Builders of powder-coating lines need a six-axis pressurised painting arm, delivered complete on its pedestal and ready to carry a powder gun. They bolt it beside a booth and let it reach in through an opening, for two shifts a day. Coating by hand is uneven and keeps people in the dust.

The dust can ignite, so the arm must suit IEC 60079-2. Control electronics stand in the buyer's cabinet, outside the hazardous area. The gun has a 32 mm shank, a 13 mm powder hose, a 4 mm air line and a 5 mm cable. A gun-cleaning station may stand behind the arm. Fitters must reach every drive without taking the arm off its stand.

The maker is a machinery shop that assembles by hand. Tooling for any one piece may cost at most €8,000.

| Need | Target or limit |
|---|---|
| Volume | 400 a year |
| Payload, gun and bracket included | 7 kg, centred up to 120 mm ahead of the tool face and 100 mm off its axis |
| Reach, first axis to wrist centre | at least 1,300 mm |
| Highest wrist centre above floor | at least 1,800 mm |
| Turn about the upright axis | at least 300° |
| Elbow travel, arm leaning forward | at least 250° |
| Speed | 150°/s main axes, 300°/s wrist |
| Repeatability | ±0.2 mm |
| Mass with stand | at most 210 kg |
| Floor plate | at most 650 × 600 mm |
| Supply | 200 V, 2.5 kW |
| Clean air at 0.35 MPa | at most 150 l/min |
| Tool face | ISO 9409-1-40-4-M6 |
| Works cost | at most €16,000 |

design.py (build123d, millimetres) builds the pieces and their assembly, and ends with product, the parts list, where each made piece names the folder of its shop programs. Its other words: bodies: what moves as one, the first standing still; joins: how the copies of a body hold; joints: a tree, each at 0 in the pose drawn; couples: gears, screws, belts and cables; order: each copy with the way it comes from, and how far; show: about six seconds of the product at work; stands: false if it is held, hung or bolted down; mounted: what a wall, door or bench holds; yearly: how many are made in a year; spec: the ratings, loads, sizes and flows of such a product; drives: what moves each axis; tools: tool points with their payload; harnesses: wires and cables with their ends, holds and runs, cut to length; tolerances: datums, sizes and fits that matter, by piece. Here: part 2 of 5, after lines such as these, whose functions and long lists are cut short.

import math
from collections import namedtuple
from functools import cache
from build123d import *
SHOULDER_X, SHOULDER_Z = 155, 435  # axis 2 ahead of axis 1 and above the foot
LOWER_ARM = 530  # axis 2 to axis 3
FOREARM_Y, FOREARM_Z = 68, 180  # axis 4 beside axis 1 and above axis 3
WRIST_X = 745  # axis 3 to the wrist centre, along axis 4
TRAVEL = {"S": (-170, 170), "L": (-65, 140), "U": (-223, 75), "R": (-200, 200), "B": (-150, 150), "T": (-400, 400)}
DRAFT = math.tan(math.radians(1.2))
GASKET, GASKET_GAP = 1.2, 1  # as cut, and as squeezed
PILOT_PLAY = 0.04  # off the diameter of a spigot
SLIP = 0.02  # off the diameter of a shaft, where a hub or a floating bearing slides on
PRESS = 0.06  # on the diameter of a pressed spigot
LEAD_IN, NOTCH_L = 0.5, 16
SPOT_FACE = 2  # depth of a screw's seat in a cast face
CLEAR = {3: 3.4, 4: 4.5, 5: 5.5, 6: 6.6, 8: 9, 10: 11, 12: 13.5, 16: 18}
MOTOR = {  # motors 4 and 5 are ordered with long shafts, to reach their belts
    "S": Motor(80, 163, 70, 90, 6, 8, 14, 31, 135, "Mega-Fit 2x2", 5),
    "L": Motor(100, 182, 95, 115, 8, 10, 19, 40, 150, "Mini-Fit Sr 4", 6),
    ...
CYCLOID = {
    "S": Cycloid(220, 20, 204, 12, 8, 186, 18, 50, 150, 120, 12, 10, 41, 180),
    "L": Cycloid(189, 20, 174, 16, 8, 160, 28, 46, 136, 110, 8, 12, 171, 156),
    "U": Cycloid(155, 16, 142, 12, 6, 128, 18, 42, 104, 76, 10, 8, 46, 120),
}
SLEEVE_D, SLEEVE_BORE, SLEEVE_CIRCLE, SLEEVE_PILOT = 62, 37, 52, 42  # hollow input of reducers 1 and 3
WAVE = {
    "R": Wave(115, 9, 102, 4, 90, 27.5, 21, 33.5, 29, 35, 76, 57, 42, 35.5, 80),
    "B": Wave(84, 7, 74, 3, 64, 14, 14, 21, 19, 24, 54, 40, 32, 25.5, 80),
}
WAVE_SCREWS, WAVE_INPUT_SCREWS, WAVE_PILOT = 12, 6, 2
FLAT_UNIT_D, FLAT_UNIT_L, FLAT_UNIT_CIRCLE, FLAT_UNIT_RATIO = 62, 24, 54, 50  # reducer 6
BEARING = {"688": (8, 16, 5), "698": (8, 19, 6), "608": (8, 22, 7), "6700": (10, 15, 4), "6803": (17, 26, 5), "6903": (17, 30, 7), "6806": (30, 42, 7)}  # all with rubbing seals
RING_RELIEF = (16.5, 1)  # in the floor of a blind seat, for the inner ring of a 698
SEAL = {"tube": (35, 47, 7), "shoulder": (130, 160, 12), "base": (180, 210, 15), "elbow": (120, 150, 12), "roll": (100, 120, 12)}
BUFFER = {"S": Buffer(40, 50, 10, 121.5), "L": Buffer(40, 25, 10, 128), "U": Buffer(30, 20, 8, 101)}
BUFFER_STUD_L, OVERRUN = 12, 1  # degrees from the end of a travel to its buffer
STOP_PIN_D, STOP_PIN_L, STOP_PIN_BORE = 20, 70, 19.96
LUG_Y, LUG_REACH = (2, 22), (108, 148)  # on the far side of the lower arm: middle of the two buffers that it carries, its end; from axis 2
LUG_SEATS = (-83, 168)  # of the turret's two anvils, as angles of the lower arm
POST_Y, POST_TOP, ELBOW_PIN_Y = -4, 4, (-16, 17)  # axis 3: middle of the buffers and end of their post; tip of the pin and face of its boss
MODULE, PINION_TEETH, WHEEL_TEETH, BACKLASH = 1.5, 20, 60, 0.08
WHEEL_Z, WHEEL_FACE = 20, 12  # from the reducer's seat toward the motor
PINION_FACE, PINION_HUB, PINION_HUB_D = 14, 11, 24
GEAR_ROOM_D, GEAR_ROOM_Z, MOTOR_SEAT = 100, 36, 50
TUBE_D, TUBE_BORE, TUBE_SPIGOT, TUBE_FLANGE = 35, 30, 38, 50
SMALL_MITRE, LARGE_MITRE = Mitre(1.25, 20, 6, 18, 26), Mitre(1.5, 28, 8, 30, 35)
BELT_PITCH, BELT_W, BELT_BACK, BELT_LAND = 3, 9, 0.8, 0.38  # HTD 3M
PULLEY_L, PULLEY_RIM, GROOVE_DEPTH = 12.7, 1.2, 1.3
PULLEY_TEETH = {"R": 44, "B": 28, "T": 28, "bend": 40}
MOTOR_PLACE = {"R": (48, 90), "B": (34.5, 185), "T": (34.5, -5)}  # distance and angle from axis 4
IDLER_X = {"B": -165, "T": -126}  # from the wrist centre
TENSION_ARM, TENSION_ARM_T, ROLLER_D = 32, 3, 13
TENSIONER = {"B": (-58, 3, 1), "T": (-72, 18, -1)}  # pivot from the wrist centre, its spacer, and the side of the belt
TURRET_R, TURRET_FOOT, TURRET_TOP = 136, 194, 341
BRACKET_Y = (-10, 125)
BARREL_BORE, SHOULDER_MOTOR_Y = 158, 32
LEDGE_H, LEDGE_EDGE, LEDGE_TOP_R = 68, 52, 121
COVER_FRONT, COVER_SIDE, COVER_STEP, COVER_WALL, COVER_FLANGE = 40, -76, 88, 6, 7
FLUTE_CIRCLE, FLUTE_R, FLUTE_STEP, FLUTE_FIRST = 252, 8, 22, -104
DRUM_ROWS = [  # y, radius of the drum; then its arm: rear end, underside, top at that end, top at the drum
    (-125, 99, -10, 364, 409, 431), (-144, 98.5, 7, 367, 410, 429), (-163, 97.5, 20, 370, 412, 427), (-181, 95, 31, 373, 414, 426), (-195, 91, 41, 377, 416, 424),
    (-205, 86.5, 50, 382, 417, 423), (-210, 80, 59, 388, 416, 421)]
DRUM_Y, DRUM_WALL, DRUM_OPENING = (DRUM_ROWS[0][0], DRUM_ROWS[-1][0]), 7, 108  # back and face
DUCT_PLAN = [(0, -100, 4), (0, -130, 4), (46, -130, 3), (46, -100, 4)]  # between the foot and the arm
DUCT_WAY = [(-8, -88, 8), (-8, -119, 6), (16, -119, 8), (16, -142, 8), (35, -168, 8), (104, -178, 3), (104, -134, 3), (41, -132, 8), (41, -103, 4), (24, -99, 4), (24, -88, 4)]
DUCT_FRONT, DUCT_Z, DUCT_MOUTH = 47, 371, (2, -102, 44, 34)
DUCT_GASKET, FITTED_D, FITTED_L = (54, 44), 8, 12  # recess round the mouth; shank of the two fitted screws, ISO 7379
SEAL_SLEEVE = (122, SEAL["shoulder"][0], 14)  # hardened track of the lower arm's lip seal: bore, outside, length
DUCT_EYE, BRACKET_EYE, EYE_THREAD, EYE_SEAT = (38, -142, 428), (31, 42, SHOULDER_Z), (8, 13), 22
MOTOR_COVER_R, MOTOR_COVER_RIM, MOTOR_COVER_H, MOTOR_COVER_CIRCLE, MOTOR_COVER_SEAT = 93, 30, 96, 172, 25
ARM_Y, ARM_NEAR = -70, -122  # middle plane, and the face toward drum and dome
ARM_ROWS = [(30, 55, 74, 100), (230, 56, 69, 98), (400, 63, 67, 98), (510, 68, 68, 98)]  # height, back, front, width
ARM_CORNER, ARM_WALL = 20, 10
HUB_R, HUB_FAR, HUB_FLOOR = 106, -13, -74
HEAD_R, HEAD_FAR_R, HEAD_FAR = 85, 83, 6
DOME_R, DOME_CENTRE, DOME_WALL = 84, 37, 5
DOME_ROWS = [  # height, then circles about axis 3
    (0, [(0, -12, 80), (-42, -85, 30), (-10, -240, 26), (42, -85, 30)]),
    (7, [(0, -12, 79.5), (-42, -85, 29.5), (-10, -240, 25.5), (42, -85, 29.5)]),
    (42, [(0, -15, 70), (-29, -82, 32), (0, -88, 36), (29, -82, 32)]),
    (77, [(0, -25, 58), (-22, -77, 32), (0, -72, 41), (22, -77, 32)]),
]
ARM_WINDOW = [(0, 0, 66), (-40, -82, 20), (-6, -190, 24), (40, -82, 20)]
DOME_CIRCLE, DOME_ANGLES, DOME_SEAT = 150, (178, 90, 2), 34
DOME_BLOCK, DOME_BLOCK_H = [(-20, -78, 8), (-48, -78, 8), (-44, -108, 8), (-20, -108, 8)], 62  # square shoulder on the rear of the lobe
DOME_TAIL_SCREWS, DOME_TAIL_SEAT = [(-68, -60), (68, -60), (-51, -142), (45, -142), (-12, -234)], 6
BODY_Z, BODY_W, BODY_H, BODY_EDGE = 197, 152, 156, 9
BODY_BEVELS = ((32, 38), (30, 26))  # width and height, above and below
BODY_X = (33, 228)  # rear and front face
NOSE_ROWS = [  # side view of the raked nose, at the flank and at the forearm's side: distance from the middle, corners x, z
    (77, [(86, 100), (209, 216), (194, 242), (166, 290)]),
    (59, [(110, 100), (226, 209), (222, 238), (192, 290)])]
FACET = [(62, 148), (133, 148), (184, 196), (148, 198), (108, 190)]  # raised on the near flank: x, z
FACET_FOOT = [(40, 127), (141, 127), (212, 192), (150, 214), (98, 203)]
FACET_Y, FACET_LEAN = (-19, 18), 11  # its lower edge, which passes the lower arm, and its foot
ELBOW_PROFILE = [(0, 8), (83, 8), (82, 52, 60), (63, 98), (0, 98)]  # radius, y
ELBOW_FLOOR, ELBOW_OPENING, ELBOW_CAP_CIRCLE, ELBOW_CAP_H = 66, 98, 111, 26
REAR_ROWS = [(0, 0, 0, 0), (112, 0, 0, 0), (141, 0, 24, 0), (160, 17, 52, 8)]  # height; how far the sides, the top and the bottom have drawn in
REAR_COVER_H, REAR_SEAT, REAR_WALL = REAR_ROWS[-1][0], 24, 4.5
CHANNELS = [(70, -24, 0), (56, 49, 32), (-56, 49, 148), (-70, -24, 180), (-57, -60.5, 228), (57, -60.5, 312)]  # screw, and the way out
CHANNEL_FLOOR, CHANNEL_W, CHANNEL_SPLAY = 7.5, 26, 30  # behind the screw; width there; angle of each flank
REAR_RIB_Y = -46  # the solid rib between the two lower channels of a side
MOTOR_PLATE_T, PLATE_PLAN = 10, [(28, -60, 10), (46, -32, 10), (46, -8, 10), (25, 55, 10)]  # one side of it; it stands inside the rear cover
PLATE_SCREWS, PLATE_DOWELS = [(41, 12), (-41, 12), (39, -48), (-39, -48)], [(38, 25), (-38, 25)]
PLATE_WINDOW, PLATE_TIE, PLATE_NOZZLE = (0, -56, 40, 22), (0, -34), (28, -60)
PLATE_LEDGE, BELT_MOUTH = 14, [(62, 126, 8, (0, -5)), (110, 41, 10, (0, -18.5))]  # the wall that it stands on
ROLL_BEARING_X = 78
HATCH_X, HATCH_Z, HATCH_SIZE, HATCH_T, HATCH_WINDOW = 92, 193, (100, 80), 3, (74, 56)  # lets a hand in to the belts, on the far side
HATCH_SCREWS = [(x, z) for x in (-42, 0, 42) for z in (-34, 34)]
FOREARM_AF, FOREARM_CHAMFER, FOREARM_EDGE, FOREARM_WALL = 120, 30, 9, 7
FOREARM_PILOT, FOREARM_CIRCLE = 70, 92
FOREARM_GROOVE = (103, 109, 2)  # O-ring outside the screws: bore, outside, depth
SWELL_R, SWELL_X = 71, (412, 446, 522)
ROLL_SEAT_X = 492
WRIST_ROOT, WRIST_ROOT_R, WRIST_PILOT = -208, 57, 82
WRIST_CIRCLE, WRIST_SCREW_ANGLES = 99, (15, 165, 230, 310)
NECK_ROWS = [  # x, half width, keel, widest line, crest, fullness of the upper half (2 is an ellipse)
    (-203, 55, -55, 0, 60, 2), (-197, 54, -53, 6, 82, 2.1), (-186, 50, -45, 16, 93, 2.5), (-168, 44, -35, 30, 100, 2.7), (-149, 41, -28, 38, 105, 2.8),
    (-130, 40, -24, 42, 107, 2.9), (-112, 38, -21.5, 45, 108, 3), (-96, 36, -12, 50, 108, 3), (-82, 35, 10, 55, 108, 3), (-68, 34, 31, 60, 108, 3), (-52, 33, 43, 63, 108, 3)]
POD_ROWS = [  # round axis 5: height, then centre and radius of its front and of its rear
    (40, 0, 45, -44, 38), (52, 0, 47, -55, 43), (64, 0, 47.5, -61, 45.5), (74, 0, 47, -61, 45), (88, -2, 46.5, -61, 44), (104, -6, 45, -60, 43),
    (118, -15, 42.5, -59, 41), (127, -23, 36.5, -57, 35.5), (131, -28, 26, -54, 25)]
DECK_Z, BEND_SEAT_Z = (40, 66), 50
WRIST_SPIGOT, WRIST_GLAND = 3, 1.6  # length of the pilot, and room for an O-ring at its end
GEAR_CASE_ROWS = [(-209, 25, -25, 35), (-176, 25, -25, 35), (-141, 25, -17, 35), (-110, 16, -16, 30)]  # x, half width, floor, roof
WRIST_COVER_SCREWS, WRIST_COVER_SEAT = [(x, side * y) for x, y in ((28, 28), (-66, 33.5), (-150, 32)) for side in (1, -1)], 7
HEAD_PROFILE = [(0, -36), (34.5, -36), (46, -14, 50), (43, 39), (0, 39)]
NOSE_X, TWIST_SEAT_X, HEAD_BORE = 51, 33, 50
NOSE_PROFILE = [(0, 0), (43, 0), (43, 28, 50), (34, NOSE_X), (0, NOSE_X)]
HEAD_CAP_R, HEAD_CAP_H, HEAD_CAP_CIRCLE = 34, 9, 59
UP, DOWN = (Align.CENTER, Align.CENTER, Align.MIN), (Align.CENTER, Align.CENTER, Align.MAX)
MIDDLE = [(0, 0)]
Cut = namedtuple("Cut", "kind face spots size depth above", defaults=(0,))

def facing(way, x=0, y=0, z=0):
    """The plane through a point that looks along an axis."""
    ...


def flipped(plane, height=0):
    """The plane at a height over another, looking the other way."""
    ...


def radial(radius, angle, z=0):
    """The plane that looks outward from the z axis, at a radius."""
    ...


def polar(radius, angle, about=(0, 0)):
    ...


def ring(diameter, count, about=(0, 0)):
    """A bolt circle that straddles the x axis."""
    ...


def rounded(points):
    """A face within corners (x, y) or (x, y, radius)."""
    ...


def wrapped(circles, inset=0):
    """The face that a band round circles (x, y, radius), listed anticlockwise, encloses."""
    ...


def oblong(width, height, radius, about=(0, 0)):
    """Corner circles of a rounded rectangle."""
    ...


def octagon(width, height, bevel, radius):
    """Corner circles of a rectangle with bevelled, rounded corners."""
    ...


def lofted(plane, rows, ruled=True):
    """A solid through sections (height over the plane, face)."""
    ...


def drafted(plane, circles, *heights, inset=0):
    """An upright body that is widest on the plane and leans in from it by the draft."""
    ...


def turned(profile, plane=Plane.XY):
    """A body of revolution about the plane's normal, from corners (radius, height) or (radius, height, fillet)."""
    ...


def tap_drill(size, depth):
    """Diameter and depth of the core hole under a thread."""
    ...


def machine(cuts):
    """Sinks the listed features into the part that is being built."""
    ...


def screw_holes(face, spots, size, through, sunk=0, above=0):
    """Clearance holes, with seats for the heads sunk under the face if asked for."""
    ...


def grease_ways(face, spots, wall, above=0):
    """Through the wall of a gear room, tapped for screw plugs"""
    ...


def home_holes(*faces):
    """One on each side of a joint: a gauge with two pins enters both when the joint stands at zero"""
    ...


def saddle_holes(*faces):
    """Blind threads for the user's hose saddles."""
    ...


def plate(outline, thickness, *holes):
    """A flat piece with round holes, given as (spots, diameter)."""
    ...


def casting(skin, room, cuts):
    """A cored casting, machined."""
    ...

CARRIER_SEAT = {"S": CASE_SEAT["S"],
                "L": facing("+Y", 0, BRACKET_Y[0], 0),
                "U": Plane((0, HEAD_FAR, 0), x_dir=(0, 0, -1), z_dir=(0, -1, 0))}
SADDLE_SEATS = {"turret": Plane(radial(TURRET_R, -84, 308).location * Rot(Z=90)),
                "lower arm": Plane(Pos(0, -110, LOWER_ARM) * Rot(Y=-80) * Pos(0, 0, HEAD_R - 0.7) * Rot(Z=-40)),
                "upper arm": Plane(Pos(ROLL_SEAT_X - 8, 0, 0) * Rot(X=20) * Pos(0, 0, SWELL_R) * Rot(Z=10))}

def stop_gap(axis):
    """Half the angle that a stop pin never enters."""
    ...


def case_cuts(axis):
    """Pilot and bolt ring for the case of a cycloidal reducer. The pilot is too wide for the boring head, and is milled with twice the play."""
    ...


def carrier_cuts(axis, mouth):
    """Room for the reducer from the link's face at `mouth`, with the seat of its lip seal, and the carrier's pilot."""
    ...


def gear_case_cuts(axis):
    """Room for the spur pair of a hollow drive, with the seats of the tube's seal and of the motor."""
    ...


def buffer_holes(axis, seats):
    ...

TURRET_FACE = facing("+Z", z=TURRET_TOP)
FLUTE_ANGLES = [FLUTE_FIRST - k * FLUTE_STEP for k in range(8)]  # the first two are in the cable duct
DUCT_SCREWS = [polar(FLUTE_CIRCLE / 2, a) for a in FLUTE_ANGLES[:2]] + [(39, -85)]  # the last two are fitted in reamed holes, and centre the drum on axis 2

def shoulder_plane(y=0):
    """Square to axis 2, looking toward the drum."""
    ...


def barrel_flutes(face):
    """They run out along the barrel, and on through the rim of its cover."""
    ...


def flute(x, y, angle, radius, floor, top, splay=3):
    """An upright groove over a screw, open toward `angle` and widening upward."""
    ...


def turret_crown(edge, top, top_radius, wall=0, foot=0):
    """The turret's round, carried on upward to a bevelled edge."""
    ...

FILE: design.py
def drum_section(radius, end, under, top, root):
    """A keyhole: the drum, and the arm that is blended into it."""
    with BuildSketch() as section:
        with Locations((SHOULDER_X, SHOULDER_Z)):
            Circle(radius)
        add(rounded([(end, under), (SHOULDER_X, under), (SHOULDER_X, root), (SHOULDER_X - radius + 3, root), (end, top)]))
        fillet(section.vertices().filter_by_position(Axis.X, end + 1, SHOULDER_X), 12)
        fillet(section.vertices().group_by(Axis.X)[0], 6)
    return section.face()


@cache
def duct_skin():
    top = TURRET_TOP + LEDGE_H
    with BuildPart() as skin:
        with Locations((0, 0, TURRET_TOP)):
            add(turret_crown(LEDGE_EDGE, LEDGE_H, LEDGE_TOP_R))
        parting = facing("-Y", y=COVER_SIDE - 1)
        add(drafted(parting, oblong(200, 100, 3, (DUCT_FRONT - 100, top - 50.2)), 0, 70), mode=Mode.INTERSECT)
        extrude(facing("+Z", z=DUCT_Z) * rounded(DUCT_PLAN), top - 1.5 - DUCT_Z, dir=(0, 0, 1))
        add(lofted(facing("-Y"), [(-y, drum_section(*row)) for y, *row in DRUM_ROWS], ruled=False))
        add(turned([(0, 0), (EYE_SEAT / 2, 0), (EYE_SEAT / 2 + 4, -16), (0, -16)], facing("+Z", *DUCT_EYE)))  # boss of the eye
    return skin.part


DRUM_SPIGOT = (SEAL_SLEEVE[0] + PRESS, SEAL_SLEEVE[2])
DRUM_FLOOR, DRUM_TIE = flipped(shoulder_plane(DRUM_Y[1] + 16)), (-33, 17)  # a boss inside the face, reached through the spigot


@cache
def duct_room():
    back, opening, wall = DRUM_Y[0], DRUM_OPENING / 2, DRUM_WALL
    side = [(radius - wall, back - y) for y, radius, *_ in DRUM_ROWS]
    floor = side[-1][1] - wall
    with BuildPart() as room:
        add(turned([(0, -22), (opening, -22), (opening, 8), (side[0][0], 8, 4), (*side[3], 40), (side[-1][0] + 4, floor, 6), (0, floor)], shoulder_plane(back)))
        with Locations(DRUM_FLOOR.offset(2)), Locations(DRUM_TIE):
            Cone(22, 17, 14, align=DOWN, mode=Mode.SUBTRACT)
        extrude(facing("+Z", z=DUCT_Z + 6) * rounded(DUCT_WAY), 26, dir=(0, 0, 1))
        extrude(TURRET_FACE.offset(-6) * wrapped(oblong(*DUCT_MOUTH[2:], 12, DUCT_MOUTH[:2])), 67, dir=(0, 0, 1))
    return room.part


def duct_cuts():
    seats = facing("+Z", z=TURRET_TOP + COVER_FLANGE)
    foot, under = facing("-Z", z=TURRET_TOP), [(x, -y) for x, y in DUCT_SCREWS]
    flutes = [(*spot, angle) for spot, angle in zip(DUCT_SCREWS, FLUTE_ANGLES[:2])]
    return [Cut("pocket", DRUM_FLOOR, [DRUM_TIE], 33, 0, 3), Cut("tap", DRUM_FLOOR, [DRUM_TIE], 6, 10),
            Cut("notch", seats, flutes, 2 * FLUTE_R, 0, LEDGE_H - COVER_FLANGE), Cut("pocket", seats, [(42, -82)], 23, 0, LEDGE_H - COVER_FLANGE + 2),
            Cut("drill", foot, under[:1], CLEAR[6], COVER_FLANGE), Cut("ream", foot, under[1:], FITTED_D + 0.03, COVER_FLANGE),
            Cut("window", foot, [(DUCT_MOUTH[0], -DUCT_MOUTH[1])], DUCT_GASKET, GASKET_GAP),
            Cut("pocket", facing("+Z", *DUCT_EYE), MIDDLE, EYE_SEAT + 2, 0, 3), Cut("tap", facing("+Z", *DUCT_EYE), MIDDLE, EYE_THREAD[0], EYE_THREAD[1] + 3)]


@cache
def make_cable_duct():
    with BuildPart() as duct:
        add(duct_skin())
        r, length = DRUM_SPIGOT[0] / 2, DRUM_SPIGOT[1]
        add(turned([(0, 0), (r, 0), (r, 1 - length), (r - 1, -length), (0, -length)], shoulder_plane(DRUM_Y[0])))
        add(duct_room(), mode=Mode.SUBTRACT)
        machine(duct_cuts())
    return duct.part


def make_duct_gasket():
    """It lies in a recess, so that the duct's foot stands on the turret metal to metal"""
    return plate(wrapped(oblong(*DUCT_GASKET, 10, DUCT_MOUTH[:2]), 0.3) - wrapped(oblong(*DUCT_MOUTH[2:], 12, DUCT_MOUTH[:2])), GASKET)


def seal_sleeve_profile(stock=0):
    """With a long chamfer for the lip; `stock` is left for grinding."""
    bore, outside, length = SEAL_SLEEVE[0] / 2, SEAL_SLEEVE[1] / 2, SEAL_SLEEVE[2]
    return [(bore + LEAD_IN, 0), (outside + stock, 0), (outside + stock, length - 2 * (0.8 + stock)), (outside - 0.8, length), (bore - stock, length), (bore - stock, LEAD_IN + stock)]


def make_seal_sleeve():
    return turned(seal_sleeve_profile())


def motor_cover_skin():
    """A fluted rim carries the barrel on; behind it the cover draws in round motor 2."""
    rim = [(MOTOR_COVER_R, 0), (MOTOR_COVER_R - 1, MOTOR_COVER_RIM, 3), (80.5, MOTOR_COVER_RIM)]
    return turned([(0, 0), *rim, (79.5, 76, 12), (50, MOTOR_COVER_H, 12), (0, MOTOR_COVER_H)]) - barrel_flutes(Plane.XY)


def motor_cover_room():
    return turned([(0, -4), (BARREL_BORE / 2, -4), (BARREL_BORE / 2 - 1, 18, 6), (76, MOTOR_COVER_RIM - 3, 6), (75, 73, 6), (48, MOTOR_COVER_H - 5, 8), (0, MOTOR_COVER_H - 5)])


def motor_cover_cuts():
    spots = ring(MOTOR_COVER_CIRCLE, 8)
    notches = [(x, y, math.degrees(math.atan2(y, x))) for x, y in spots]
    return [*screw_holes(facing("-Z"), spots, 5, MOTOR_COVER_SEAT), Cut("notch", facing("+Z", z=MOTOR_COVER_SEAT), notches, 10, 0, MOTOR_COVER_RIM + 1 - MOTOR_COVER_SEAT)]


@cache
def make_motor_cover():
    return casting(motor_cover_skin(), motor_cover_room(), motor_cover_cuts())


# ================================================================ lower arm
HUB_FACE, DOME_FACE = facing("-Y", y=ARM_NEAR), facing("-Y", 0, ARM_NEAR, LOWER_ARM)
DOME_SCREWS = [polar(DOME_CIRCLE / 2, a) for a in DOME_ANGLES]
DOME_NOTCHES = [(*spot, angle) for spot, angle in zip(DOME_SCREWS + DOME_TAIL_SCREWS, (*DOME_ANGLES, 185, -5, 195, -15))]
ARM_TIE_FACE = facing("-Y", 0, HEAD_FAR - MOTOR_SEAT, LOWER_ARM)
ARM_TIE, DOME_TIE, ELBOW_PLUGS = (-2, -178), (0, 35), [(36, 12), (-36, 12)]
ELBOW_PIN_R = BUFFER["U"].lever / math.cos(stop_gap("U"))
POST_HALF = round(ELBOW_PIN_R * math.sin(stop_gap("U")) - STOP_PIN_D / 2 - BUFFER["U"].height, 1)
ELBOW_BUFFERS = [Plane((side * POST_HALF, POST_Y, LOWER_ARM - BUFFER["U"].lever), x_dir=(0, 0, 1), z_dir=(side, DRAFT, 0)) for side in (-1, 1)]
LUG_ENDS = [seat - end - side * OVERRUN for seat, end, side in zip(LUG_SEATS, TRAVEL["L"], (-1, 1))]  # faces of the buffers of axis 2, as angles from the arm
SHOULDER_BUFFERS = [Plane(Rot(Y=angle) * Plane((-side * BUFFER["L"].height, LUG_Y[0], BUFFER["L"].lever), x_dir=(0, 0, 1), z_dir=(side, DRAFT, 0)).location)
                    for angle, side in zip(LUG_ENDS, (-1, 1))]


def arm_section(back, front, width, wall=0):
    """A rounded box whose front and back are crowned toward the parting."""
    a, b, c, d = oblong(back + front - 2, width, ARM_CORNER, ((front - back) / 2, 0))
    return wrapped([(a[0] + 1, 0, ARM_CORNER), a, b, (b[0] - 1, 0, ARM_CORNER), c, d], wall)


def hub_relief(face, height):
    """The middle of the hub's floor stays raw"""
    return turned([(0, -1.5), (28, -1.5), (30, 4), (33, height), (0, height)], face)


def lug_section(inset):
    """The buffer on each flank lies flat on its anvil just past an end of the travel"""
    half = math.radians(LUG_ENDS[1] - LUG_ENDS[0]) / 2
    flank = [((r * math.sin(half) - BUFFER["L"].height - 4) / math.cos(half), r, 4) for r in (LUG_REACH[0] + 4, LUG_REACH[1] - 4)]
    return Rot(Z=sum(LUG_ENDS) / 2) * wrapped(flank + [(-x, r, 4) for x, r, _ in flank[::-1]], inset)


@cache
def lower_arm_skin():
    middle, near = facing("-Y", y=ARM_Y), ARM_Y - ARM_NEAR
    with BuildPart() as skin:
        add(lofted(facing("+Z", y=ARM_Y), [(z, arm_section(*row)) for z, *row in ARM_ROWS], ruled=False))
        add(turned([(0, near), (HUB_R - 1.2, near, 6), (HUB_R, 0), (HUB_R - 1.2, ARM_Y - HUB_FAR), (0, ARM_Y - HUB_FAR)], middle))
        head = facing("-Y", 0, ARM_Y, LOWER_ARM)
        add(turned([(0, near), (DOME_R, near), (HEAD_R, 0), (HEAD_FAR_R, ARM_Y - HEAD_FAR), (0, ARM_Y - HEAD_FAR)], head))
        add(lofted(head, [(-30, wrapped(DOME_ROWS[0][1], 8)), (0, wrapped(DOME_ROWS[0][1], -1)), (near, wrapped(DOME_ROWS[0][1]))]))
        add(lofted(facing("+Y"), [(y, lug_section((y - LUG_Y[0]) * DRAFT)) for y in (ARM_Y, LUG_Y[1])]))
        post = oblong(2 * (POST_HALF + (POST_Y - ARM_Y) * DRAFT), 46, 5, (0, LOWER_ARM - BUFFER["U"].lever + 3))  # of the buffers of axis 3
        add(drafted(facing("+Y", y=ARM_Y), post, 0, POST_TOP - ARM_Y))
        add(hub_relief(facing("+Y", y=BRACKET_Y[0] - CYCLOID["L"].front), 60), mode=Mode.SUBTRACT)
    return skin.part


@cache
def lower_arm_room():
    with BuildPart() as room:
        add(lofted(facing("+Z", y=ARM_Y), [(z, arm_section(*row, ARM_WALL)) for z, *row in [(110, 54, 72, 99), *ARM_ROWS[1:3]]], ruled=False))
        with Locations(ARM_TIE_FACE.offset(3)), Locations(ARM_TIE):  # boss of the harness bracket
            Cone(26, 22, 20, align=DOWN, mode=Mode.SUBTRACT)
        extrude(Plane.YZ * rounded([(-48, 100), (-20, 100), (-20, 200), (-48, 150)]), HUB_R, both=True, mode=Mode.SUBTRACT)  # the wall is thicker under the lug
        extrude(ARM_TIE_FACE.offset(3) * wrapped(ARM_WINDOW), 80, dir=(0, -1, 0))
        add(turned([(0, 4), (68, 4), (68, -17), (92, -17, 5), (92, ARM_NEAR - HUB_FLOOR + 3, 5), (0, ARM_NEAR - HUB_FLOOR + 3)], HUB_FACE))
        add(hub_relief(facing("-Y", y=HUB_FLOOR), 10))
        extrude(facing("+Z", 4, -91, 50) * wrapped(oblong(88, 26, 8)), 66, dir=(0, 0, 1))  # way from the hub into the shank
    return room.part


def lower_arm_cuts():
    unit = CYCLOID["L"]
    return [*carrier_cuts("L", BRACKET_Y[0] - HUB_FAR), *case_cuts("U"), *gear_case_cuts("U"),
            Cut("drill", CARRIER_SEAT["L"].offset(-unit.front), ring(unit.carrier_circle, unit.carrier_count), CLEAR[unit.carrier_screw], 22),
            Cut("seat", HUB_FACE, MIDDLE, *SEAL["shoulder"][1:]), Cut("pocket", facing("-Y", y=HUB_FLOOR), MIDDLE, 132, 0, 4),
            Cut("drill", facing("-Y", y=HUB_FLOOR), MIDDLE, CLEAR[6], 20), Cut("drill", ARM_TIE_FACE, [ARM_TIE], tap_drill(6, 0)[0], 25),  # tooling holes
            Cut("tap", DOME_FACE, DOME_SCREWS + DOME_TAIL_SCREWS, 5, 12),
            Cut("pocket", ARM_TIE_FACE, ELBOW_PLUGS, 20, 0, 4), *grease_ways(ARM_TIE_FACE, ELBOW_PLUGS, MOTOR_SEAT - GEAR_ROOM_Z),
            Cut("pocket", ARM_TIE_FACE, [ARM_TIE, DOME_TIE], 36, 0, 4), Cut("tap", ARM_TIE_FACE, [ARM_TIE, DOME_TIE], 6, 10)]


def lower_arm_jig_cuts():
    return [*buffer_holes("U", ELBOW_BUFFERS), *buffer_holes("L", SHOULDER_BUFFERS), *saddle_holes(facing("-X", 0.5 - HEAD_R, ARM_Y - 4, LOWER_ARM)), *saddle_holes(SADDLE_SEATS["lower arm"]),
            *home_holes(facing("+X", HUB_R - 1, HUB_FAR - 7), facing("-X", -HEAD_FAR_R, HEAD_FAR - 9, LOWER_ARM))]


def make_lower_arm():
    return casting(lower_arm_skin(), lower_arm_room(), lower_arm_cuts() + lower_arm_jig_cuts())


def dome_ball(wall, foot):
    r = DOME_R - 1 - wall
    with BuildPart() as ball:
        with BuildSketch(Plane.XZ):
            with BuildLine():
                Polyline((0, DOME_CENTRE + r), (0, foot), (r + 1, foot), polar(r, 1.5, (0, DOME_CENTRE)))
                CenterArc((0, DOME_CENTRE), r, 1.5, 88.5)
            make_face()
        revolve(axis=Axis.Z)
    return ball.part


def dome_block(wall, foot):
    with BuildPart() as block:
        add(drafted(facing("+Z", z=foot), DOME_BLOCK, 0, DOME_BLOCK_H - wall - foot, inset=wall))
        fillet(block.edges().group_by(Axis.Z)[-1], 1.5)
    return block.part


@cache
def dome_skin():
    with BuildPart() as skin:
        add(lofted(Plane.XY, [(z, wrapped(circles)) for z, circles in DOME_ROWS]))
        fillet(skin.edges().group_by(Axis.Z)[-1], 4)
        add(dome_ball(0, 0))
        add(dome_block(0, 0))
    return skin.part


@cache
def dome_room():
    with BuildPart() as room:
        rows = [(-4, wrapped([(0, -12, 72), (-41, -84, 25), (-6, -188, 26), (41, -84, 25)])), (37, wrapped(DOME_ROWS[2][1], DOME_WALL - 1)), (72, wrapped(DOME_ROWS[3][1], DOME_WALL - 1))]
        add(lofted(Plane.XY, rows))
        add(dome_ball(DOME_WALL, -4))
        add(dome_block(DOME_WALL, -4))
        for k, (x, y, angle) in enumerate(DOME_NOTCHES):
            add(flute(x, y, angle, 10.5 if k < len(DOME_SCREWS) else 8.5, -5, 110), mode=Mode.SUBTRACT)
    return room.part


def dome_cuts():
    under = [(x, -y) for x, y in DOME_SCREWS + DOME_TAIL_SCREWS]
    return [Cut("drill", facing("-Z"), under[:3], CLEAR[5], DOME_SEAT), Cut("drill", facing("-Z"), under[3:], CLEAR[5], DOME_TAIL_SEAT),
            Cut("notch", facing("+Z", z=DOME_SEAT), DOME_NOTCHES[:3], 14, 0, 54), Cut("notch", facing("+Z", z=DOME_TAIL_SEAT), DOME_NOTCHES[3:5], 10, 0, 50),
            Cut("notch", facing("+Z", z=DOME_TAIL_SEAT), DOME_NOTCHES[5:7], 10, 0, 20), Cut("pocket", facing("+Z", z=DOME_TAIL_SEAT), DOME_TAIL_SCREWS[-1:], 11, 0, 12)]


@cache
def make_elbow_dome():
    return casting(dome_skin(), dome_room(), dome_cuts())


# ================================================================ elbow housing and rear cover
BODY_REAR, BODY_FRONT = facing("-X", BODY_X[0], FOREARM_Y, BODY_Z), facing("+X", BODY_X[1], FOREARM_Y, FOREARM_Z)
ELBOW_CAP_FACE = facing("+Y", y=ELBOW_PROFILE[-1][1])
REAR_SCREWS = [c[:2] for c in CHANNELS]
AXIS_4 = (0, FOREARM_Z - BODY_Z)  # on the rear face
PLATE_X = BODY_X[0]
BULKHEAD_X, BODY_WALL = 192, 12
HATCH_FACE = facing("+Y", HATCH_X, FOREARM_Y + BODY_W / 2 - 2.5, HATCH_Z)
ELBOW_PIN_FACE, ELBOW_PIN = facing("-Y", y=ELBOW_PIN_Y[1]), polar(ELBOW_PIN_R, 90 + sum(TRAVEL["U"]) / 2)  # opposite the buffers at mid travel
ELBOW_MARKS = home_holes(facing("-X", -ELBOW_PROFILE[1][0], ELBOW_PROFILE[1][1] + 28))


def both_sides(circles):
    """Circles of the right side, from the bottom up, and their mirror images."""
    return circles + [(-x, y, r) for x, y, r in circles[::-1]]


def body_section(inset=0, side=0, top=0, bottom=0):
    """The octagon of the elbow housing and the rear cover, drawn in all round, and further at its sides, top and bottom."""
    x, high, low = BODY_W / 2 - side - inset - BODY_EDGE, BODY_H / 2 - top - inset - BODY_EDGE, bottom + inset + BODY_EDGE - BODY_H / 2
    (a, b), (c, d) = ([size - (inset + BODY_EDGE) * (2 - math.sqrt(2)) for size in bevel] for bevel in BODY_BEVELS)
    left = 1 - top / BODY_H * 2  # of the upper bevel, as the roof comes down
    return wrapped(both_sides([(x - c, low, BODY_EDGE), (x, low + d, BODY_EDGE), (x, high - b * left, BODY_EDGE), (x - a * left, high, BODY_EDGE)]))


def belt_case(wall, start, end):
    """The wide body; its nose is raked back underneath, onto a stub of the forearm's section."""
    rows = [(side * (out - wall / 2), rounded([(0, 100), *((x - wall, z) for x, z in spots), (0, 290)])) for side in (-1, 1) for out, spots in NOSE_ROWS[::-side]]
    with BuildPart() as case:
        add(lofted(facing("+X", 0, FOREARM_Y, BODY_Z), [(x, body_section(wall + (x - BODY_X[0]) * DRAFT)) for x in (start, end)]))
        add(lofted(facing("-Y", y=FOREARM_Y), rows), mode=Mode.INTERSECT)
        add(lofted(facing("+X", 0, FOREARM_Y, FOREARM_Z), [(x, forearm_section(wall / 2 + (x - BODY_X[1]) * DRAFT)) for x in (start + 20, end)]))
    return case.part


def facet():
    lean, low = math.tan(math.radians(FACET_LEAN)), FACET[0][1]
    with BuildPart() as pad:
        loft([Face(Wire.make_polygon([(x, FACET_Y[0] + (z - low) * lean, z) for x, z in FACET])), Face(Wire.make_polygon([(x, FACET_Y[1], z) for x, z in FACET_FOOT]))], ruled=True)
    return pad.part


@cache
def elbow_housing_skin():
    bracket = [(0, 84, 150, 37), (60, 81, 136, 42), (116, 78, 84, 88), (132, 66, 26, 128)]  # x, width, height, middle
    with BuildPart() as skin:
        add(belt_case(0, *BODY_X))
        add(facet())
        add(turned(ELBOW_PROFILE, facing("+Y")))
        add(lofted(Plane.YZ, [(x, wrapped(oblong(width, height, 12, (54, z)))) for x, width, height, z in bracket]))
        add(lofted(Plane.YZ, [(37, wrapped(oblong(78, 70, 10, (54, 105)))), (114, wrapped(oblong(74, 52, 10, (54, 111))))]))  # neck
        add(drafted(Plane.YZ, oblong(52, 46, 8, (ELBOW_PIN_Y[1] + 23, ELBOW_PIN[1])), 0, ELBOW_PIN[0] + 22))  # boss of the stop pin
    return skin.part


@cache
def elbow_housing_room():
    with BuildPart() as room:
        add(belt_case(BODY_WALL, BODY_X[0] + PLATE_LEDGE, BULKHEAD_X))
        with BuildSketch(BODY_REAR.offset(4)):
            add([wrapped(oblong(*bar)) for bar in BELT_MOUTH])
        extrude(amount=-PLATE_LEDGE - 30)
        add(turned([(0, ROLL_BEARING_X - 3), (28, ROLL_BEARING_X - 3), (31, BULKHEAD_X), (0, BULKHEAD_X)], facing("+X", 0, FOREARM_Y, FOREARM_Z)), mode=Mode.SUBTRACT)
        add(turned([(0, ROLL_BEARING_X - 5), (18, ROLL_BEARING_X - 5), (21, BODY_X[1] + 4), (0, BODY_X[1] + 4)], facing("+X", 0, FOREARM_Y, FOREARM_Z)))
        with Locations(ELBOW_CAP_FACE.offset(6)):
            Cylinder(ELBOW_OPENING / 2, ELBOW_PROFILE[-1][1] - ELBOW_FLOOR + 3, align=DOWN)
        extrude(facing("-Y", y=87) * wrapped([(18, 22, 24), (70, 54, 24), (84, 116, 24)]), 17.5, dir=(0, -1, 0))  # cable way
        extrude(facing("-Y", y=86) * wrapped([(44, 62, 19), (70, 56, 21), (84, 116, 22)]), 30, dir=(0, -1, 0))
    return room.part


def elbow_housing_cuts():
    unit, boss = CYCLOID["U"], facing("-X", ROLL_BEARING_X, FOREARM_Y, FOREARM_Z)
    carrier, mouth = CARRIER_SEAT["U"].offset(-unit.front), ELBOW_PROFILE[0][1] - HEAD_FAR
    return [*carrier_cuts("U", mouth), Cut("pocket", ELBOW_PIN_FACE, [ELBOW_PIN], STOP_PIN_D + 10, 0, 3),
            Cut("seat", ELBOW_PIN_FACE, [ELBOW_PIN], STOP_PIN_BORE, STOP_PIN_L + ELBOW_PIN_Y[0] - ELBOW_PIN_Y[1]),
            Cut("seat", carrier, MIDDLE, TUBE_SPIGOT, 22),
            Cut("drill", carrier, ring(unit.carrier_circle, unit.carrier_count), CLEAR[unit.carrier_screw], 22),
            Cut("pocket", facing("+Y", y=ELBOW_FLOOR), MIDDLE, ELBOW_OPENING - 2, 0, 4), Cut("tap", ELBOW_CAP_FACE, ELBOW_CAP_SCREWS, 4, 8),
            Cut("tap", BODY_REAR, REAR_SCREWS, 5, 14), Cut("tap", BODY_REAR, PLATE_SCREWS, 4, 9), Cut("ream", BODY_REAR, PLATE_DOWELS, 5, 8),
            Cut("pocket", boss, MIDDLE, 60, 0, 4), Cut("seat", boss, MIDDLE, *BEARING["6806"][1:]),
            Cut("window", HATCH_FACE, MIDDLE, [size + 2 for size in HATCH_SIZE], 0, 5), Cut("window", HATCH_FACE, MIDDLE, HATCH_WINDOW, 14),
            Cut("tap", HATCH_FACE, HATCH_SCREWS, 4, 7.5),
            Cut("seat", BODY_FRONT, MIDDLE, FOREARM_PILOT, 6), Cut("drill", BODY_FRONT, FOREARM_SCREWS, CLEAR[8], BODY_X[1] - BULKHEAD_X)]


FOREARM_SCREWS = [polar(FOREARM_CIRCLE / 2, 60 * k) for k in range(6)]
ELBOW_CAP_SCREWS = ring(ELBOW_CAP_CIRCLE, 6)


def make_elbow_housing():
    return casting(elbow_housing_skin(), elbow_housing_room(), elbow_housing_cuts() + ELBOW_MARKS)


def make_belt_hatch():
    return plate(wrapped(oblong(*HATCH_SIZE, 10)), HATCH_T, (HATCH_SCREWS, CLEAR[4]))


def make_hatch_gasket():
    return plate(wrapped(oblong(*HATCH_SIZE, 10)) - wrapped(oblong(*HATCH_WINDOW, 10)), GASKET, (HATCH_SCREWS, CLEAR[4]))


def elbow_cap_skin():
    return turned([(0, 0), (ELBOW_PROFILE[-2][0] - 0.5, 0), (50, ELBOW_CAP_H, 28), (0, ELBOW_CAP_H)])


def elbow_cap_room():
    return turned([(0, -4), (ELBOW_OPENING / 2, -4), (43, ELBOW_CAP_H - 5, 20), (0, ELBOW_CAP_H - 5)])


def elbow_cap_cuts():
    return [Cut("drill", facing("-Z"), ELBOW_CAP_SCREWS, CLEAR[4], 5), Cut("pocket", facing("+Z", z=5), ring(ELBOW_CAP_CIRCLE + 3, 6), 11, 0, 16)]


@cache
def make_elbow_cap():
    return casting(elbow_cap_skin(), elbow_cap_room(), elbow_cap_cuts())


MOTOR_SPOT = {axis: polar(*place, AXIS_4) for axis, place in MOTOR_PLACE.items()}


def motor_plate_cuts():
    """A wide pilot hole, and screws a size under the flange's holes, let each motor slide 0.7 either way to tension its belt."""
    top = facing("+Z", z=MOTOR_PLATE_T)
    cuts = [Cut("window", top, [PLATE_WINDOW[:2]], PLATE_WINDOW[2:], MOTOR_PLATE_T + 1)]
    for axis, spot in MOTOR_SPOT.items():
        motor = MOTOR[axis]
        cuts += [Cut("pocket", top, [spot], motor.pilot + 2, MOTOR_PLATE_T + 1), Cut("tap", top, ring(motor.circle, 4, spot), motor.screw - 1, MOTOR_PLATE_T + 2)]
    return [*cuts, Cut("tap", top, [PLATE_TIE, PLATE_NOZZLE], 6, MOTOR_PLATE_T + 2), *screw_holes(top, PLATE_SCREWS, 4, MOTOR_PLATE_T, 4.5),
            Cut("ream", facing("-Z"), [(x, -y) for x, y in PLATE_DOWELS], 5.02, MOTOR_PLATE_T + 1), Cut("seat", facing("-Z", *AXIS_4), MIDDLE, *BEARING["698"][1:]),
            Cut("pocket", facing("-Z", *AXIS_4, BEARING["698"][2]), MIDDLE, *RING_RELIEF)]


def make_motor_plate():
    with BuildPart() as piece:
        extrude(wrapped(both_sides(PLATE_PLAN)), MOTOR_PLATE_T, dir=(0, 0, 1))
        machine(motor_plate_cuts())
    return piece.part

def channel_section(wall):
    """About its screw, open toward +x."""
    x, y = 5 - CHANNEL_FLOOR, CHANNEL_W / 2 - 5
    mouth = polar(36, CHANNEL_SPLAY, (x, y))
    return wrapped([(x, y, 5), (x, -y, 5), (mouth[0], -mouth[1], 5), (*mouth, 5)], -wall)


def rear_cover_body(wall, foot):
    heights = [foot, *(row[0] - wall / 2 for row in REAR_ROWS[1:-1]), REAR_COVER_H - wall]
    floor, top = REAR_SEAT + SPOT_FACE - wall, REAR_COVER_H + 1
    with BuildPart() as body:
        add(lofted(Plane.XY, [(z, body_section(wall + height * DRAFT, *drawn_in)) for z, (height, *drawn_in) in zip(heights, REAR_ROWS)]))
        with Locations(*[Pos(x, y) * Rot(Z=angle) for x, y, angle in CHANNELS]):
            add(lofted(Plane.XY, [(z, channel_section(wall + (z - REAR_SEAT) * DRAFT)) for z in (floor, top)]), mode=Mode.SUBTRACT)
        if wall:
            add([flute(*channel, 6.5, foot - 1, floor + 1) for channel in CHANNELS], mode=Mode.SUBTRACT)  # bosses of the screws
            with Locations((-BODY_W / 2, REAR_RIB_Y, floor), (BODY_W / 2, REAR_RIB_Y, floor)):
                Box(36, 20, top, align=UP, mode=Mode.SUBTRACT)
    return body.part


def rear_cover_cuts():
    return [*screw_holes(facing("-Z"), [(x, -y) for x, y in REAR_SCREWS], 5, REAR_SEAT + SPOT_FACE), Cut("spot", facing("+Z", z=REAR_SEAT), REAR_SCREWS, 14, 0, SPOT_FACE)]


@cache
def make_rear_cover():
    return casting(rear_cover_body(0, 0), rear_cover_body(REAR_WALL, -4), rear_cover_cuts())


# ================================================================ forearm
ROLL_SEAT = facing("+X", ROLL_SEAT_X)
FOREARM_SPIGOT = (FOREARM_PILOT - PILOT_PLAY, 4)
FOREARM_MARKS = home_holes(facing("+Y", SWELL_X[2] - 15, SWELL_R - 3)) + saddle_holes(SADDLE_SEATS["upper arm"])


def forearm_section(wall=0):
    """An octagon whose top and bottom are crowned toward the parting."""
    circles, crown = octagon(FOREARM_AF, FOREARM_AF - 1, FOREARM_CHAMFER, FOREARM_EDGE), FOREARM_AF / 2 - FOREARM_EDGE
    return wrapped([*circles[:2], (0, crown, FOREARM_EDGE), *circles[2:6], (0, -crown, FOREARM_EDGE), *circles[6:]], wall)


@cache
def forearm_skin():
    start, full, end = SWELL_X
    with BuildPart() as skin:
        extrude(facing("+X", BODY_X[1]) * forearm_section(), full + 10 - BODY_X[1], dir=(1, 0, 0))
        add(turned([(0, start), (FOREARM_AF / 2 - 3, start), (SWELL_R, full, 30), (SWELL_R, end - 34, 40), (SWELL_R - 5, end), (0, end)], Plane.YZ))
    return skin.part


@cache
def forearm_room():
    with BuildPart() as room:
        extrude(facing("+X", BODY_X[1] + 24) * forearm_section(FOREARM_WALL), 190, dir=(1, 0, 0))
        fillet(room.edges().group_by(Axis.X)[0], 5)
        add(turned([(0, BODY_X[1] - 10), (28, BODY_X[1] - 10), (28, 425), (50, 425), (60, 448, 10), (60, ROLL_SEAT_X - 34, 8), (42, ROLL_SEAT_X - 22), (42, SWELL_X[2] + 6), (0, SWELL_X[2] + 6)], Plane.YZ))
    return room.part


def forearm_cuts():
    unit, end = WAVE["R"], facing("+X", SWELL_X[2])
    return [Cut("pocket", end, MIDDLE, unit.flange + 3, SWELL_X[2] - ROLL_SEAT_X), Cut("seat", end, MIDDLE, *SEAL["roll"][1:]), Cut("seat", ROLL_SEAT, MIDDLE, unit.body, unit.back + 1),
            Cut("tap", ROLL_SEAT, ring(unit.circle, WAVE_SCREWS), unit.screw, 9), Cut("tap", facing("-X", BODY_X[1]), FOREARM_SCREWS, 8, 17)]


def make_forearm():
    with BuildPart() as forearm:
        add(forearm_skin())
        r, length = FOREARM_SPIGOT[0] / 2, FOREARM_SPIGOT[1]
        add(turned([(0, 0), (r, 0), (r, length - 1), (r - 1, length), (0, length)], facing("-X", BODY_X[1])))
        add(forearm_room(), mode=Mode.SUBTRACT)
        with Locations(facing("+X", BODY_X[1])):
            add(make_ring(*FOREARM_GROOVE), mode=Mode.SUBTRACT)
        machine(forearm_cuts() + FOREARM_MARKS)
    return forearm.part


# ================================================================ wrist
WRIST_TOP, BEND_SEAT, TWIST_SEAT = facing("+Z", z=DECK_Z[1]), facing("-Z", z=BEND_SEAT_Z), facing("+X", TWIST_SEAT_X)
WRIST_FLANGE, WRIST_SCREWS = 12, [polar(WRIST_CIRCLE / 2, angle) for angle in WRIST_SCREW_ANGLES]
WRIST_PLUGS = [facing(way, -150, side * 39, 20) for way, side in (("+Y", 1), ("-Y", -1))]  # grease in and out, between the two mitre pairs
RETAINER_T, RETAINER_SCREWS = 2, [((IDLER_X["B"] + IDLER_X["T"]) / 2 + 3, y) for y in (-10, 10)]


def pulley_radius(teeth):
    """Over the teeth."""
    return teeth * BELT_PITCH / math.tau - BELT_LAND


def tensioner_lie(axis):
    """Angle and pivot of a tension arm whose roller just meets the back of its belt"""
    x, _, side = TENSIONER[axis]
    reach = pulley_radius(PULLEY_TEETH["bend" if axis == "B" else axis]) + BELT_LAND + BELT_BACK + ROLLER_D / 2
    return side * math.degrees(math.asin(reach / TENSION_ARM)), (x, 0)


def neck_section(half, keel, widest, crest, fullness):
    """An egg, narrow round the gears and full over the belts."""
    def spot(angle):
        (y, z), power = polar(1, angle), 2 / fullness if angle < 180 else 1
        return half * math.copysign(abs(y) ** power, y), widest + abs(z) ** power * ((crest if angle < 180 else keel) - widest)
    return Face(Wire([Edge.make_spline([Vector(spot((280 + 20 * k) % 360)) for k in range(18)], periodic=True, parameters=list(range(19)))]))


@cache
def wrist_shell(keep):
    """The neck flows into a pod round axis 5. The body is what lies under the deck, and the cover what lies over its gasket."""
    joint = WRIST_TOP.offset(GASKET_GAP if keep == Keep.TOP else 0)
    with BuildPart() as shell:
        add(lofted(Plane.YZ, [(x, neck_section(*row)) for x, *row in NECK_ROWS], ruled=False))
        add(lofted(Plane.XY, [(z, wrapped([(front, 0, front_r), (rear, 0, rear_r)])) for z, front, front_r, rear, rear_r in POD_ROWS], ruled=False))
        split(bisect_by=joint, keep=keep)
    return shell.part


@cache
def wrist_body_skin():
    seat = WRIST_ROOT + WRIST_FLANGE
    with BuildPart() as skin:
        add(wrist_shell(Keep.BOTTOM))
        add(turned([(0, WRIST_ROOT), (WRIST_ROOT_R, WRIST_ROOT), (WRIST_ROOT_R, seat - 1), (44, seat + 6), (0, seat + 6)], Plane.YZ))
        for y, z in WRIST_SCREWS:  # scallops that lead to the root's screws
            groove = wrapped([(y, z, 6), (y + math.copysign(30, y), z, 9)])
            extrude(facing("+X", seat) * groove, 70, dir=(1, 0, 0), mode=Mode.SUBTRACT)
    return skin.part


@cache
def wrist_body_room():
    return lofted(Plane.YZ, [(x, wrapped([(half - 10, roof - 10, 10), (10 - half, roof - 10, 10), (0, 0, -floor - 0.5)])) for x, half, floor, roof in GEAR_CASE_ROWS])


def wrist_body_cuts():
    unit, root, idlers = WAVE["B"], facing("-X", WRIST_ROOT), [(x, 0) for x in IDLER_X.values()]
    return [Cut("seat", WRIST_TOP, idlers, *BEARING["608"][1:]), Cut("seat", WRIST_TOP.offset(-BEARING["608"][2]), idlers, BEARING["698"][1], IDLER_BEARINGS[1] - IDLER_BEARINGS[0] + 6),
            Cut("tap", WRIST_TOP, WRIST_COVER_SCREWS, 4, 11), Cut("tap", WRIST_TOP, RETAINER_SCREWS, 3, 8), Cut("tap", WRIST_TOP, [tensioner_lie(axis)[1] for axis in TENSIONER], 4, 11),
            Cut("pocket", facing("-Z", z=DECK_Z[0]), MIDDLE, unit.flange + 2, BEND_SEAT_Z - DECK_Z[0]),
            Cut("seat", BEND_SEAT, MIDDLE, unit.body, DECK_Z[1] - BEND_SEAT_Z + 1), Cut("tap", BEND_SEAT, ring(unit.circle, WAVE_SCREWS), unit.screw, 7),
            Cut("seat", root, MIDDLE, WRIST_PILOT, WRIST_SPIGOT + WRIST_GLAND), Cut("drill", root, WRIST_SCREWS, CLEAR[6], WRIST_FLANGE),
            Cut("seat", facing("-X", GEAR_CASE_ROWS[-1][0]), MIDDLE, *BEARING["698"][1:]), Cut("pocket", facing("-X", GEAR_CASE_ROWS[-1][0] + BEARING["698"][2]), MIDDLE, *RING_RELIEF)]


def wrist_body_jig_cuts():
    return [*(cut for face in WRIST_PLUGS for cut in grease_ways(face, MIDDLE, 18, 2)), *home_holes(facing("+Y", 0, POD_ROWS[1][2], BEND_SEAT_Z + 5))]


def make_wrist_body():
    return casting(wrist_body_skin(), wrist_body_room(), wrist_body_cuts() + wrist_body_jig_cuts())


@cache
def wrist_cover_skin():
    with BuildPart() as skin, Locations((0, 0, -DECK_Z[1] - GASKET_GAP)):
        add(wrist_shell(Keep.TOP))
    return skin.part


@cache
def wrist_cover_room():
    rows = [(-4, 33, IDLER_X["B"], 23), (18, 32, IDLER_X["B"], 22), (26, 30, -142, 20), (33.5, 28, IDLER_X["T"], 16)]
    crown = [(22, -4, -70, 28), (37, -8, -70, 36), (50, -16, -66, 35), (59, -26, -60, 24)]
    with BuildPart() as room:
        add(lofted(Plane.XY, [(z, wrapped([(0, 0, front), (x, 0, rear)])) for z, front, x, rear in rows]))
        add(lofted(Plane.XY, [(z, wrapped([(front, 0, r), (rear, 0, 0.7 * r)])) for z, front, rear, r in crown]))
        for axis, (_, spacer, side) in TENSIONER.items():  # bays in which the rollers swing
            x, y = polar(TENSION_ARM, *tensioner_lie(axis))
            add(drafted(facing("+Z", z=-4), [(x + 1.5, y - 1.5 * side, ROLLER_D / 2 + 4), (x, 0, 16)], 0, spacer + 18.5))
    return room.part


def wrist_cover_cuts():
    seats, wells = facing("+Z", z=WRIST_COVER_SEAT), WRIST_COVER_SCREWS[2:4]
    return [Cut("drill", facing("-Z"), WRIST_COVER_SCREWS, CLEAR[4], WRIST_COVER_SEAT),
            Cut("notch", seats, [(x, y, math.copysign(45 if x > 0 else 90, y)) for x, y in WRIST_COVER_SCREWS if (x, y) not in wells], 10, 0, 54), Cut("spot", seats, wells, 8, 0, 58)]


@cache
def make_wrist_cover():
    return casting(wrist_cover_skin(), wrist_cover_room(), wrist_cover_cuts())


HEAD_CAP_FACE, HEAD_CEILING = facing("-Z", z=HEAD_PROFILE[0][1]), facing("-Z", z=SMALL_MITRE.mount)
HEAD_PLUGS = [radial(44.5, angle, 8) for angle in (100, 140)]  # grease in and out


@cache
def wrist_head_skin():
    with BuildPart() as skin:
        add(turned(HEAD_PROFILE))
        add(turned(NOSE_PROFILE, Plane.YZ))
        split(bisect_by=HEAD_CAP_FACE, keep=Keep.BOTTOM)
        split(bisect_by=facing("+Z", z=HEAD_PROFILE[-1][1]), keep=Keep.BOTTOM)
    return skin.part


def wrist_head_cuts():
    unit, top = WAVE["B"], facing("+Z", z=HEAD_PROFILE[-1][1])
    output = facing("+Z", z=BEND_SEAT_Z - unit.front)
    return [Cut("pocket", top, MIDDLE, unit.body + 3, top.origin.Z - output.origin.Z - WAVE_PILOT),
            Cut("seat", output.offset(WAVE_PILOT), MIDDLE, unit.output, WAVE_PILOT),
            Cut("drill", output, ring(unit.output_circle, WAVE_SCREWS), CLEAR[3], 11), Cut("drill", output, MIDDLE, 16, 11),
            Cut("seat", HEAD_CAP_FACE, MIDDLE, HEAD_BORE, SMALL_MITRE.mount - HEAD_PROFILE[0][1]),
            Cut("seat", HEAD_CEILING, MIDDLE, *BEARING["698"][1:]), Cut("tap", HEAD_CAP_FACE, ring(HEAD_CAP_CIRCLE, 6), 3, 6),
            Cut("seat", facing("+X", NOSE_X), MIDDLE, FLAT_UNIT_D, NOSE_X - TWIST_SEAT_X),
            Cut("seat", TWIST_SEAT, MIDDLE, *BEARING["6903"][1:]), Cut("pocket", TWIST_SEAT.offset(-BEARING["6903"][2]), MIDDLE, 27.5, 7),  # the input shaft's gear passes here
            Cut("seat", facing("+X", 4 - SMALL_MITRE.mount), MIDDLE, BEARING["698"][1], 4 + BEARING["698"][2]),
            Cut("pocket", facing("+X", -SMALL_MITRE.mount - BEARING["698"][2]), MIDDLE, *RING_RELIEF), Cut("tap", TWIST_SEAT, ring(FLAT_UNIT_CIRCLE, 8), 3, 6)]


def wrist_head_jig_cuts():
    return [*(cut for face in HEAD_PLUGS for cut in grease_ways(face, MIDDLE, 20, 2)),
            *home_holes(facing("+Y", 0, HEAD_PROFILE[-2][0], HEAD_PROFILE[-2][1] - 4), facing("+Y", 20, NOSE_PROFILE[1][0]))]


def make_wrist_head():
    with BuildPart() as head:
        add(wrist_head_skin())
        machine(wrist_head_cuts() + wrist_head_jig_cuts())
    return head.part


HEAD_CAP_PROFILE = [(0, HEAD_CAP_H), (13, HEAD_CAP_H, 30), (25.5, 3), (HEAD_CAP_R - 1.5, 3), (HEAD_CAP_R, 0.5), (HEAD_CAP_R, 0),
                    (HEAD_BORE / 2 - 0.05, 0), (HEAD_BORE / 2 - 0.05, -6), (HEAD_BORE / 2 - 1, -7), (0, -7)]
HEAD_CAP_GROOVE = (-2, 2.65, 1.5)  # O-ring: upper flank, width, depth


def head_cap_cuts():
    return screw_holes(facing("+Z", z=3), ring(HEAD_CAP_CIRCLE, 6), 3, 3)


def make_head_cap():
    z, width, depth = HEAD_CAP_GROOVE
    with BuildPart() as cap:
        add(turned(HEAD_CAP_PROFILE))
        add(turned([(HEAD_BORE / 2 - depth, z), (HEAD_BORE, z), (HEAD_BORE, z - width), (HEAD_BORE / 2 - depth, z - width)]), mode=Mode.SUBTRACT)
        machine(head_cap_cuts())
    return cap.part


# ================================================================ gears, tubes and shafts
def spur_outline(teeth):
    """Involute teeth, 20 degrees; one tooth lies on +x."""
    pitch = MODULE * teeth / 2
    base, tip, root = pitch * math.cos(math.radians(20)), pitch + MODULE, pitch - 1.25 * MODULE

    def involute(r):
        return math.tan(a := math.acos(min(base / r, 1))) - a

    def flank(r, side, turn):
        return polar(r, turn + side * math.degrees((math.pi * MODULE / 2 - BACKLASH) / 2 / pitch + involute(pitch) - involute(r)))

    start, edges = max(base, root), []
    for turn in (360 * k / teeth for k in range(teeth)):
        for side in (-1, 1):
            edges.append(Edge.make_three_point_arc(*(flank(r, side, turn) for r in (start, pitch, tip))))
            edges += [Edge.make_line(flank(root, side, turn), flank(start, side, turn))] if start > root else []
        edges.append(Edge.make_three_point_arc(flank(tip, -1, turn), polar(tip, turn), flank(tip, 1, turn)))
        edges.append(Edge.make_line(flank(root, 1, turn), flank(root, -1, turn + 360 / teeth)))
    return Face(Wire(edges))


PINION_BORE, KEY_W, KEYWAY_TO = MOTOR["S"].shaft, MOTOR["S"].key, MOTOR["S"].shaft / 2 + 2.3  # DIN 6885
WHEEL_SCREWS = ring(SLEEVE_CIRCLE, 6)


def pinion_cuts():
    """The set screw lies opposite the key, where the hub is thickest."""
    return [Cut("tap", facing("-X", -PINION_HUB_D / 2, 0, PINION_FACE + PINION_HUB / 2), MIDDLE, 4, (PINION_HUB_D - PINION_BORE) / 2 + 1.5)]


def make_pinion():
    with BuildPart() as pinion:
        extrude(spur_outline(PINION_TEETH), PINION_FACE, dir=(0, 0, 1))
        Cylinder(PINION_HUB_D / 2, PINION_FACE + PINION_HUB, align=UP)
        Hole(PINION_BORE / 2)
        Box(KEYWAY_TO, KEY_W, 60, align=(Align.MIN, Align.CENTER, Align.CENTER), mode=Mode.SUBTRACT)
        machine(pinion_cuts())
    return pinion.part


def centre_gear_cuts():
    return screw_holes(facing("+Z", z=WHEEL_FACE), WHEEL_SCREWS, 4, WHEEL_FACE, 4.5)


def make_centre_gear():
    with BuildPart() as gear:
        extrude(spur_outline(WHEEL_TEETH), WHEEL_FACE, dir=(0, 0, 1))
        Hole(SLEEVE_PILOT / 2)
        machine(centre_gear_cuts())
    return gear.part


def cable_tube_profile(axis):
    """Pressed into the link on the carrier; its free end runs in a lip seal."""
    face, end, spigot = -CYCLOID[axis].front, MOTOR_SEAT - 2, (TUBE_SPIGOT + PRESS) / 2
    return [(TUBE_BORE / 2 + 1.5, face - 18), (spigot - 0.5, face - 18), (spigot, face - 16.5), (spigot, face), (TUBE_FLANGE / 2, face), (TUBE_FLANGE / 2, face + 3),
            (TUBE_D / 2, face + 3), (TUBE_D / 2, end - 2), (TUBE_D / 2 - 0.7, end), (TUBE_BORE / 2 + 1, end), (TUBE_BORE / 2, end - 2), (TUBE_BORE / 2, face - 16)]


def make_cable_tube(axis):
    return turned(cable_tube_profile(axis))


def stepped(start, *steps, bore=0):
    """The profile of a shaft from `start` through steps (diameter, up to), with both ends chamfered and a ramp up to each bearing seat."""
    points, z = [], start
    for diameter, end in steps:
        rise = diameter / 2 - points[-1][0] if points else 0
        if 0 < rise < SLIP:
            points[-1] = (points[-1][0], z - LEAD_IN)
        points += [(diameter / 2, z + LEAD_IN if -SLIP < rise < 0 else z), (diameter / 2, end)]
        z = end
    (r0, z0), (r1, z1) = points[0], points[-1]
    return [(bore / 2, z0), (r0 - LEAD_IN, z0), (r0, z0 + LEAD_IN), *points[1:-1], (r1, z1 - LEAD_IN), (r1 - LEAD_IN, z1), (bore / 2, z1)]


ROLL_INPUT_X, ROLL_OUTPUT_X = ROLL_SEAT_X - WAVE["R"].length, ROLL_SEAT_X + WAVE["R"].front
MITRE_BACK = {"B": WRIST_X + IDLER_X["B"] - LARGE_MITRE.mount, "T": WRIST_X + IDLER_X["T"] - SMALL_MITRE.mount}
ROD_BEARING_X = WRIST_X + GEAR_CASE_ROWS[-1][0]
WRIST_BELT_Z = {"B": BEND_SEAT_Z + WAVE["B"].length, "T": BEND_SEAT_Z + WAVE["B"].length + PULLEY_L + 2.3}
IDLER_BEARINGS = (LARGE_MITRE.mount, DECK_Z[1] - BEARING["608"][2])
BEND_TUBE_END, MITRE_KEY = MITRE_BACK["B"] + 19, 7  # a key's middle from the back of its gear
STEADY_X = BEND_TUBE_END - BEARING["6700"][2]  # a bearing in the bend tube's end steadies the twist rod: it whirls at 6000 rpm, and runs at 4200
Shaft = namedtuple("Shaft", "profile keys flats", defaults=((),))  # keys, on the -x side: radius, middle; flats: radius, from, to
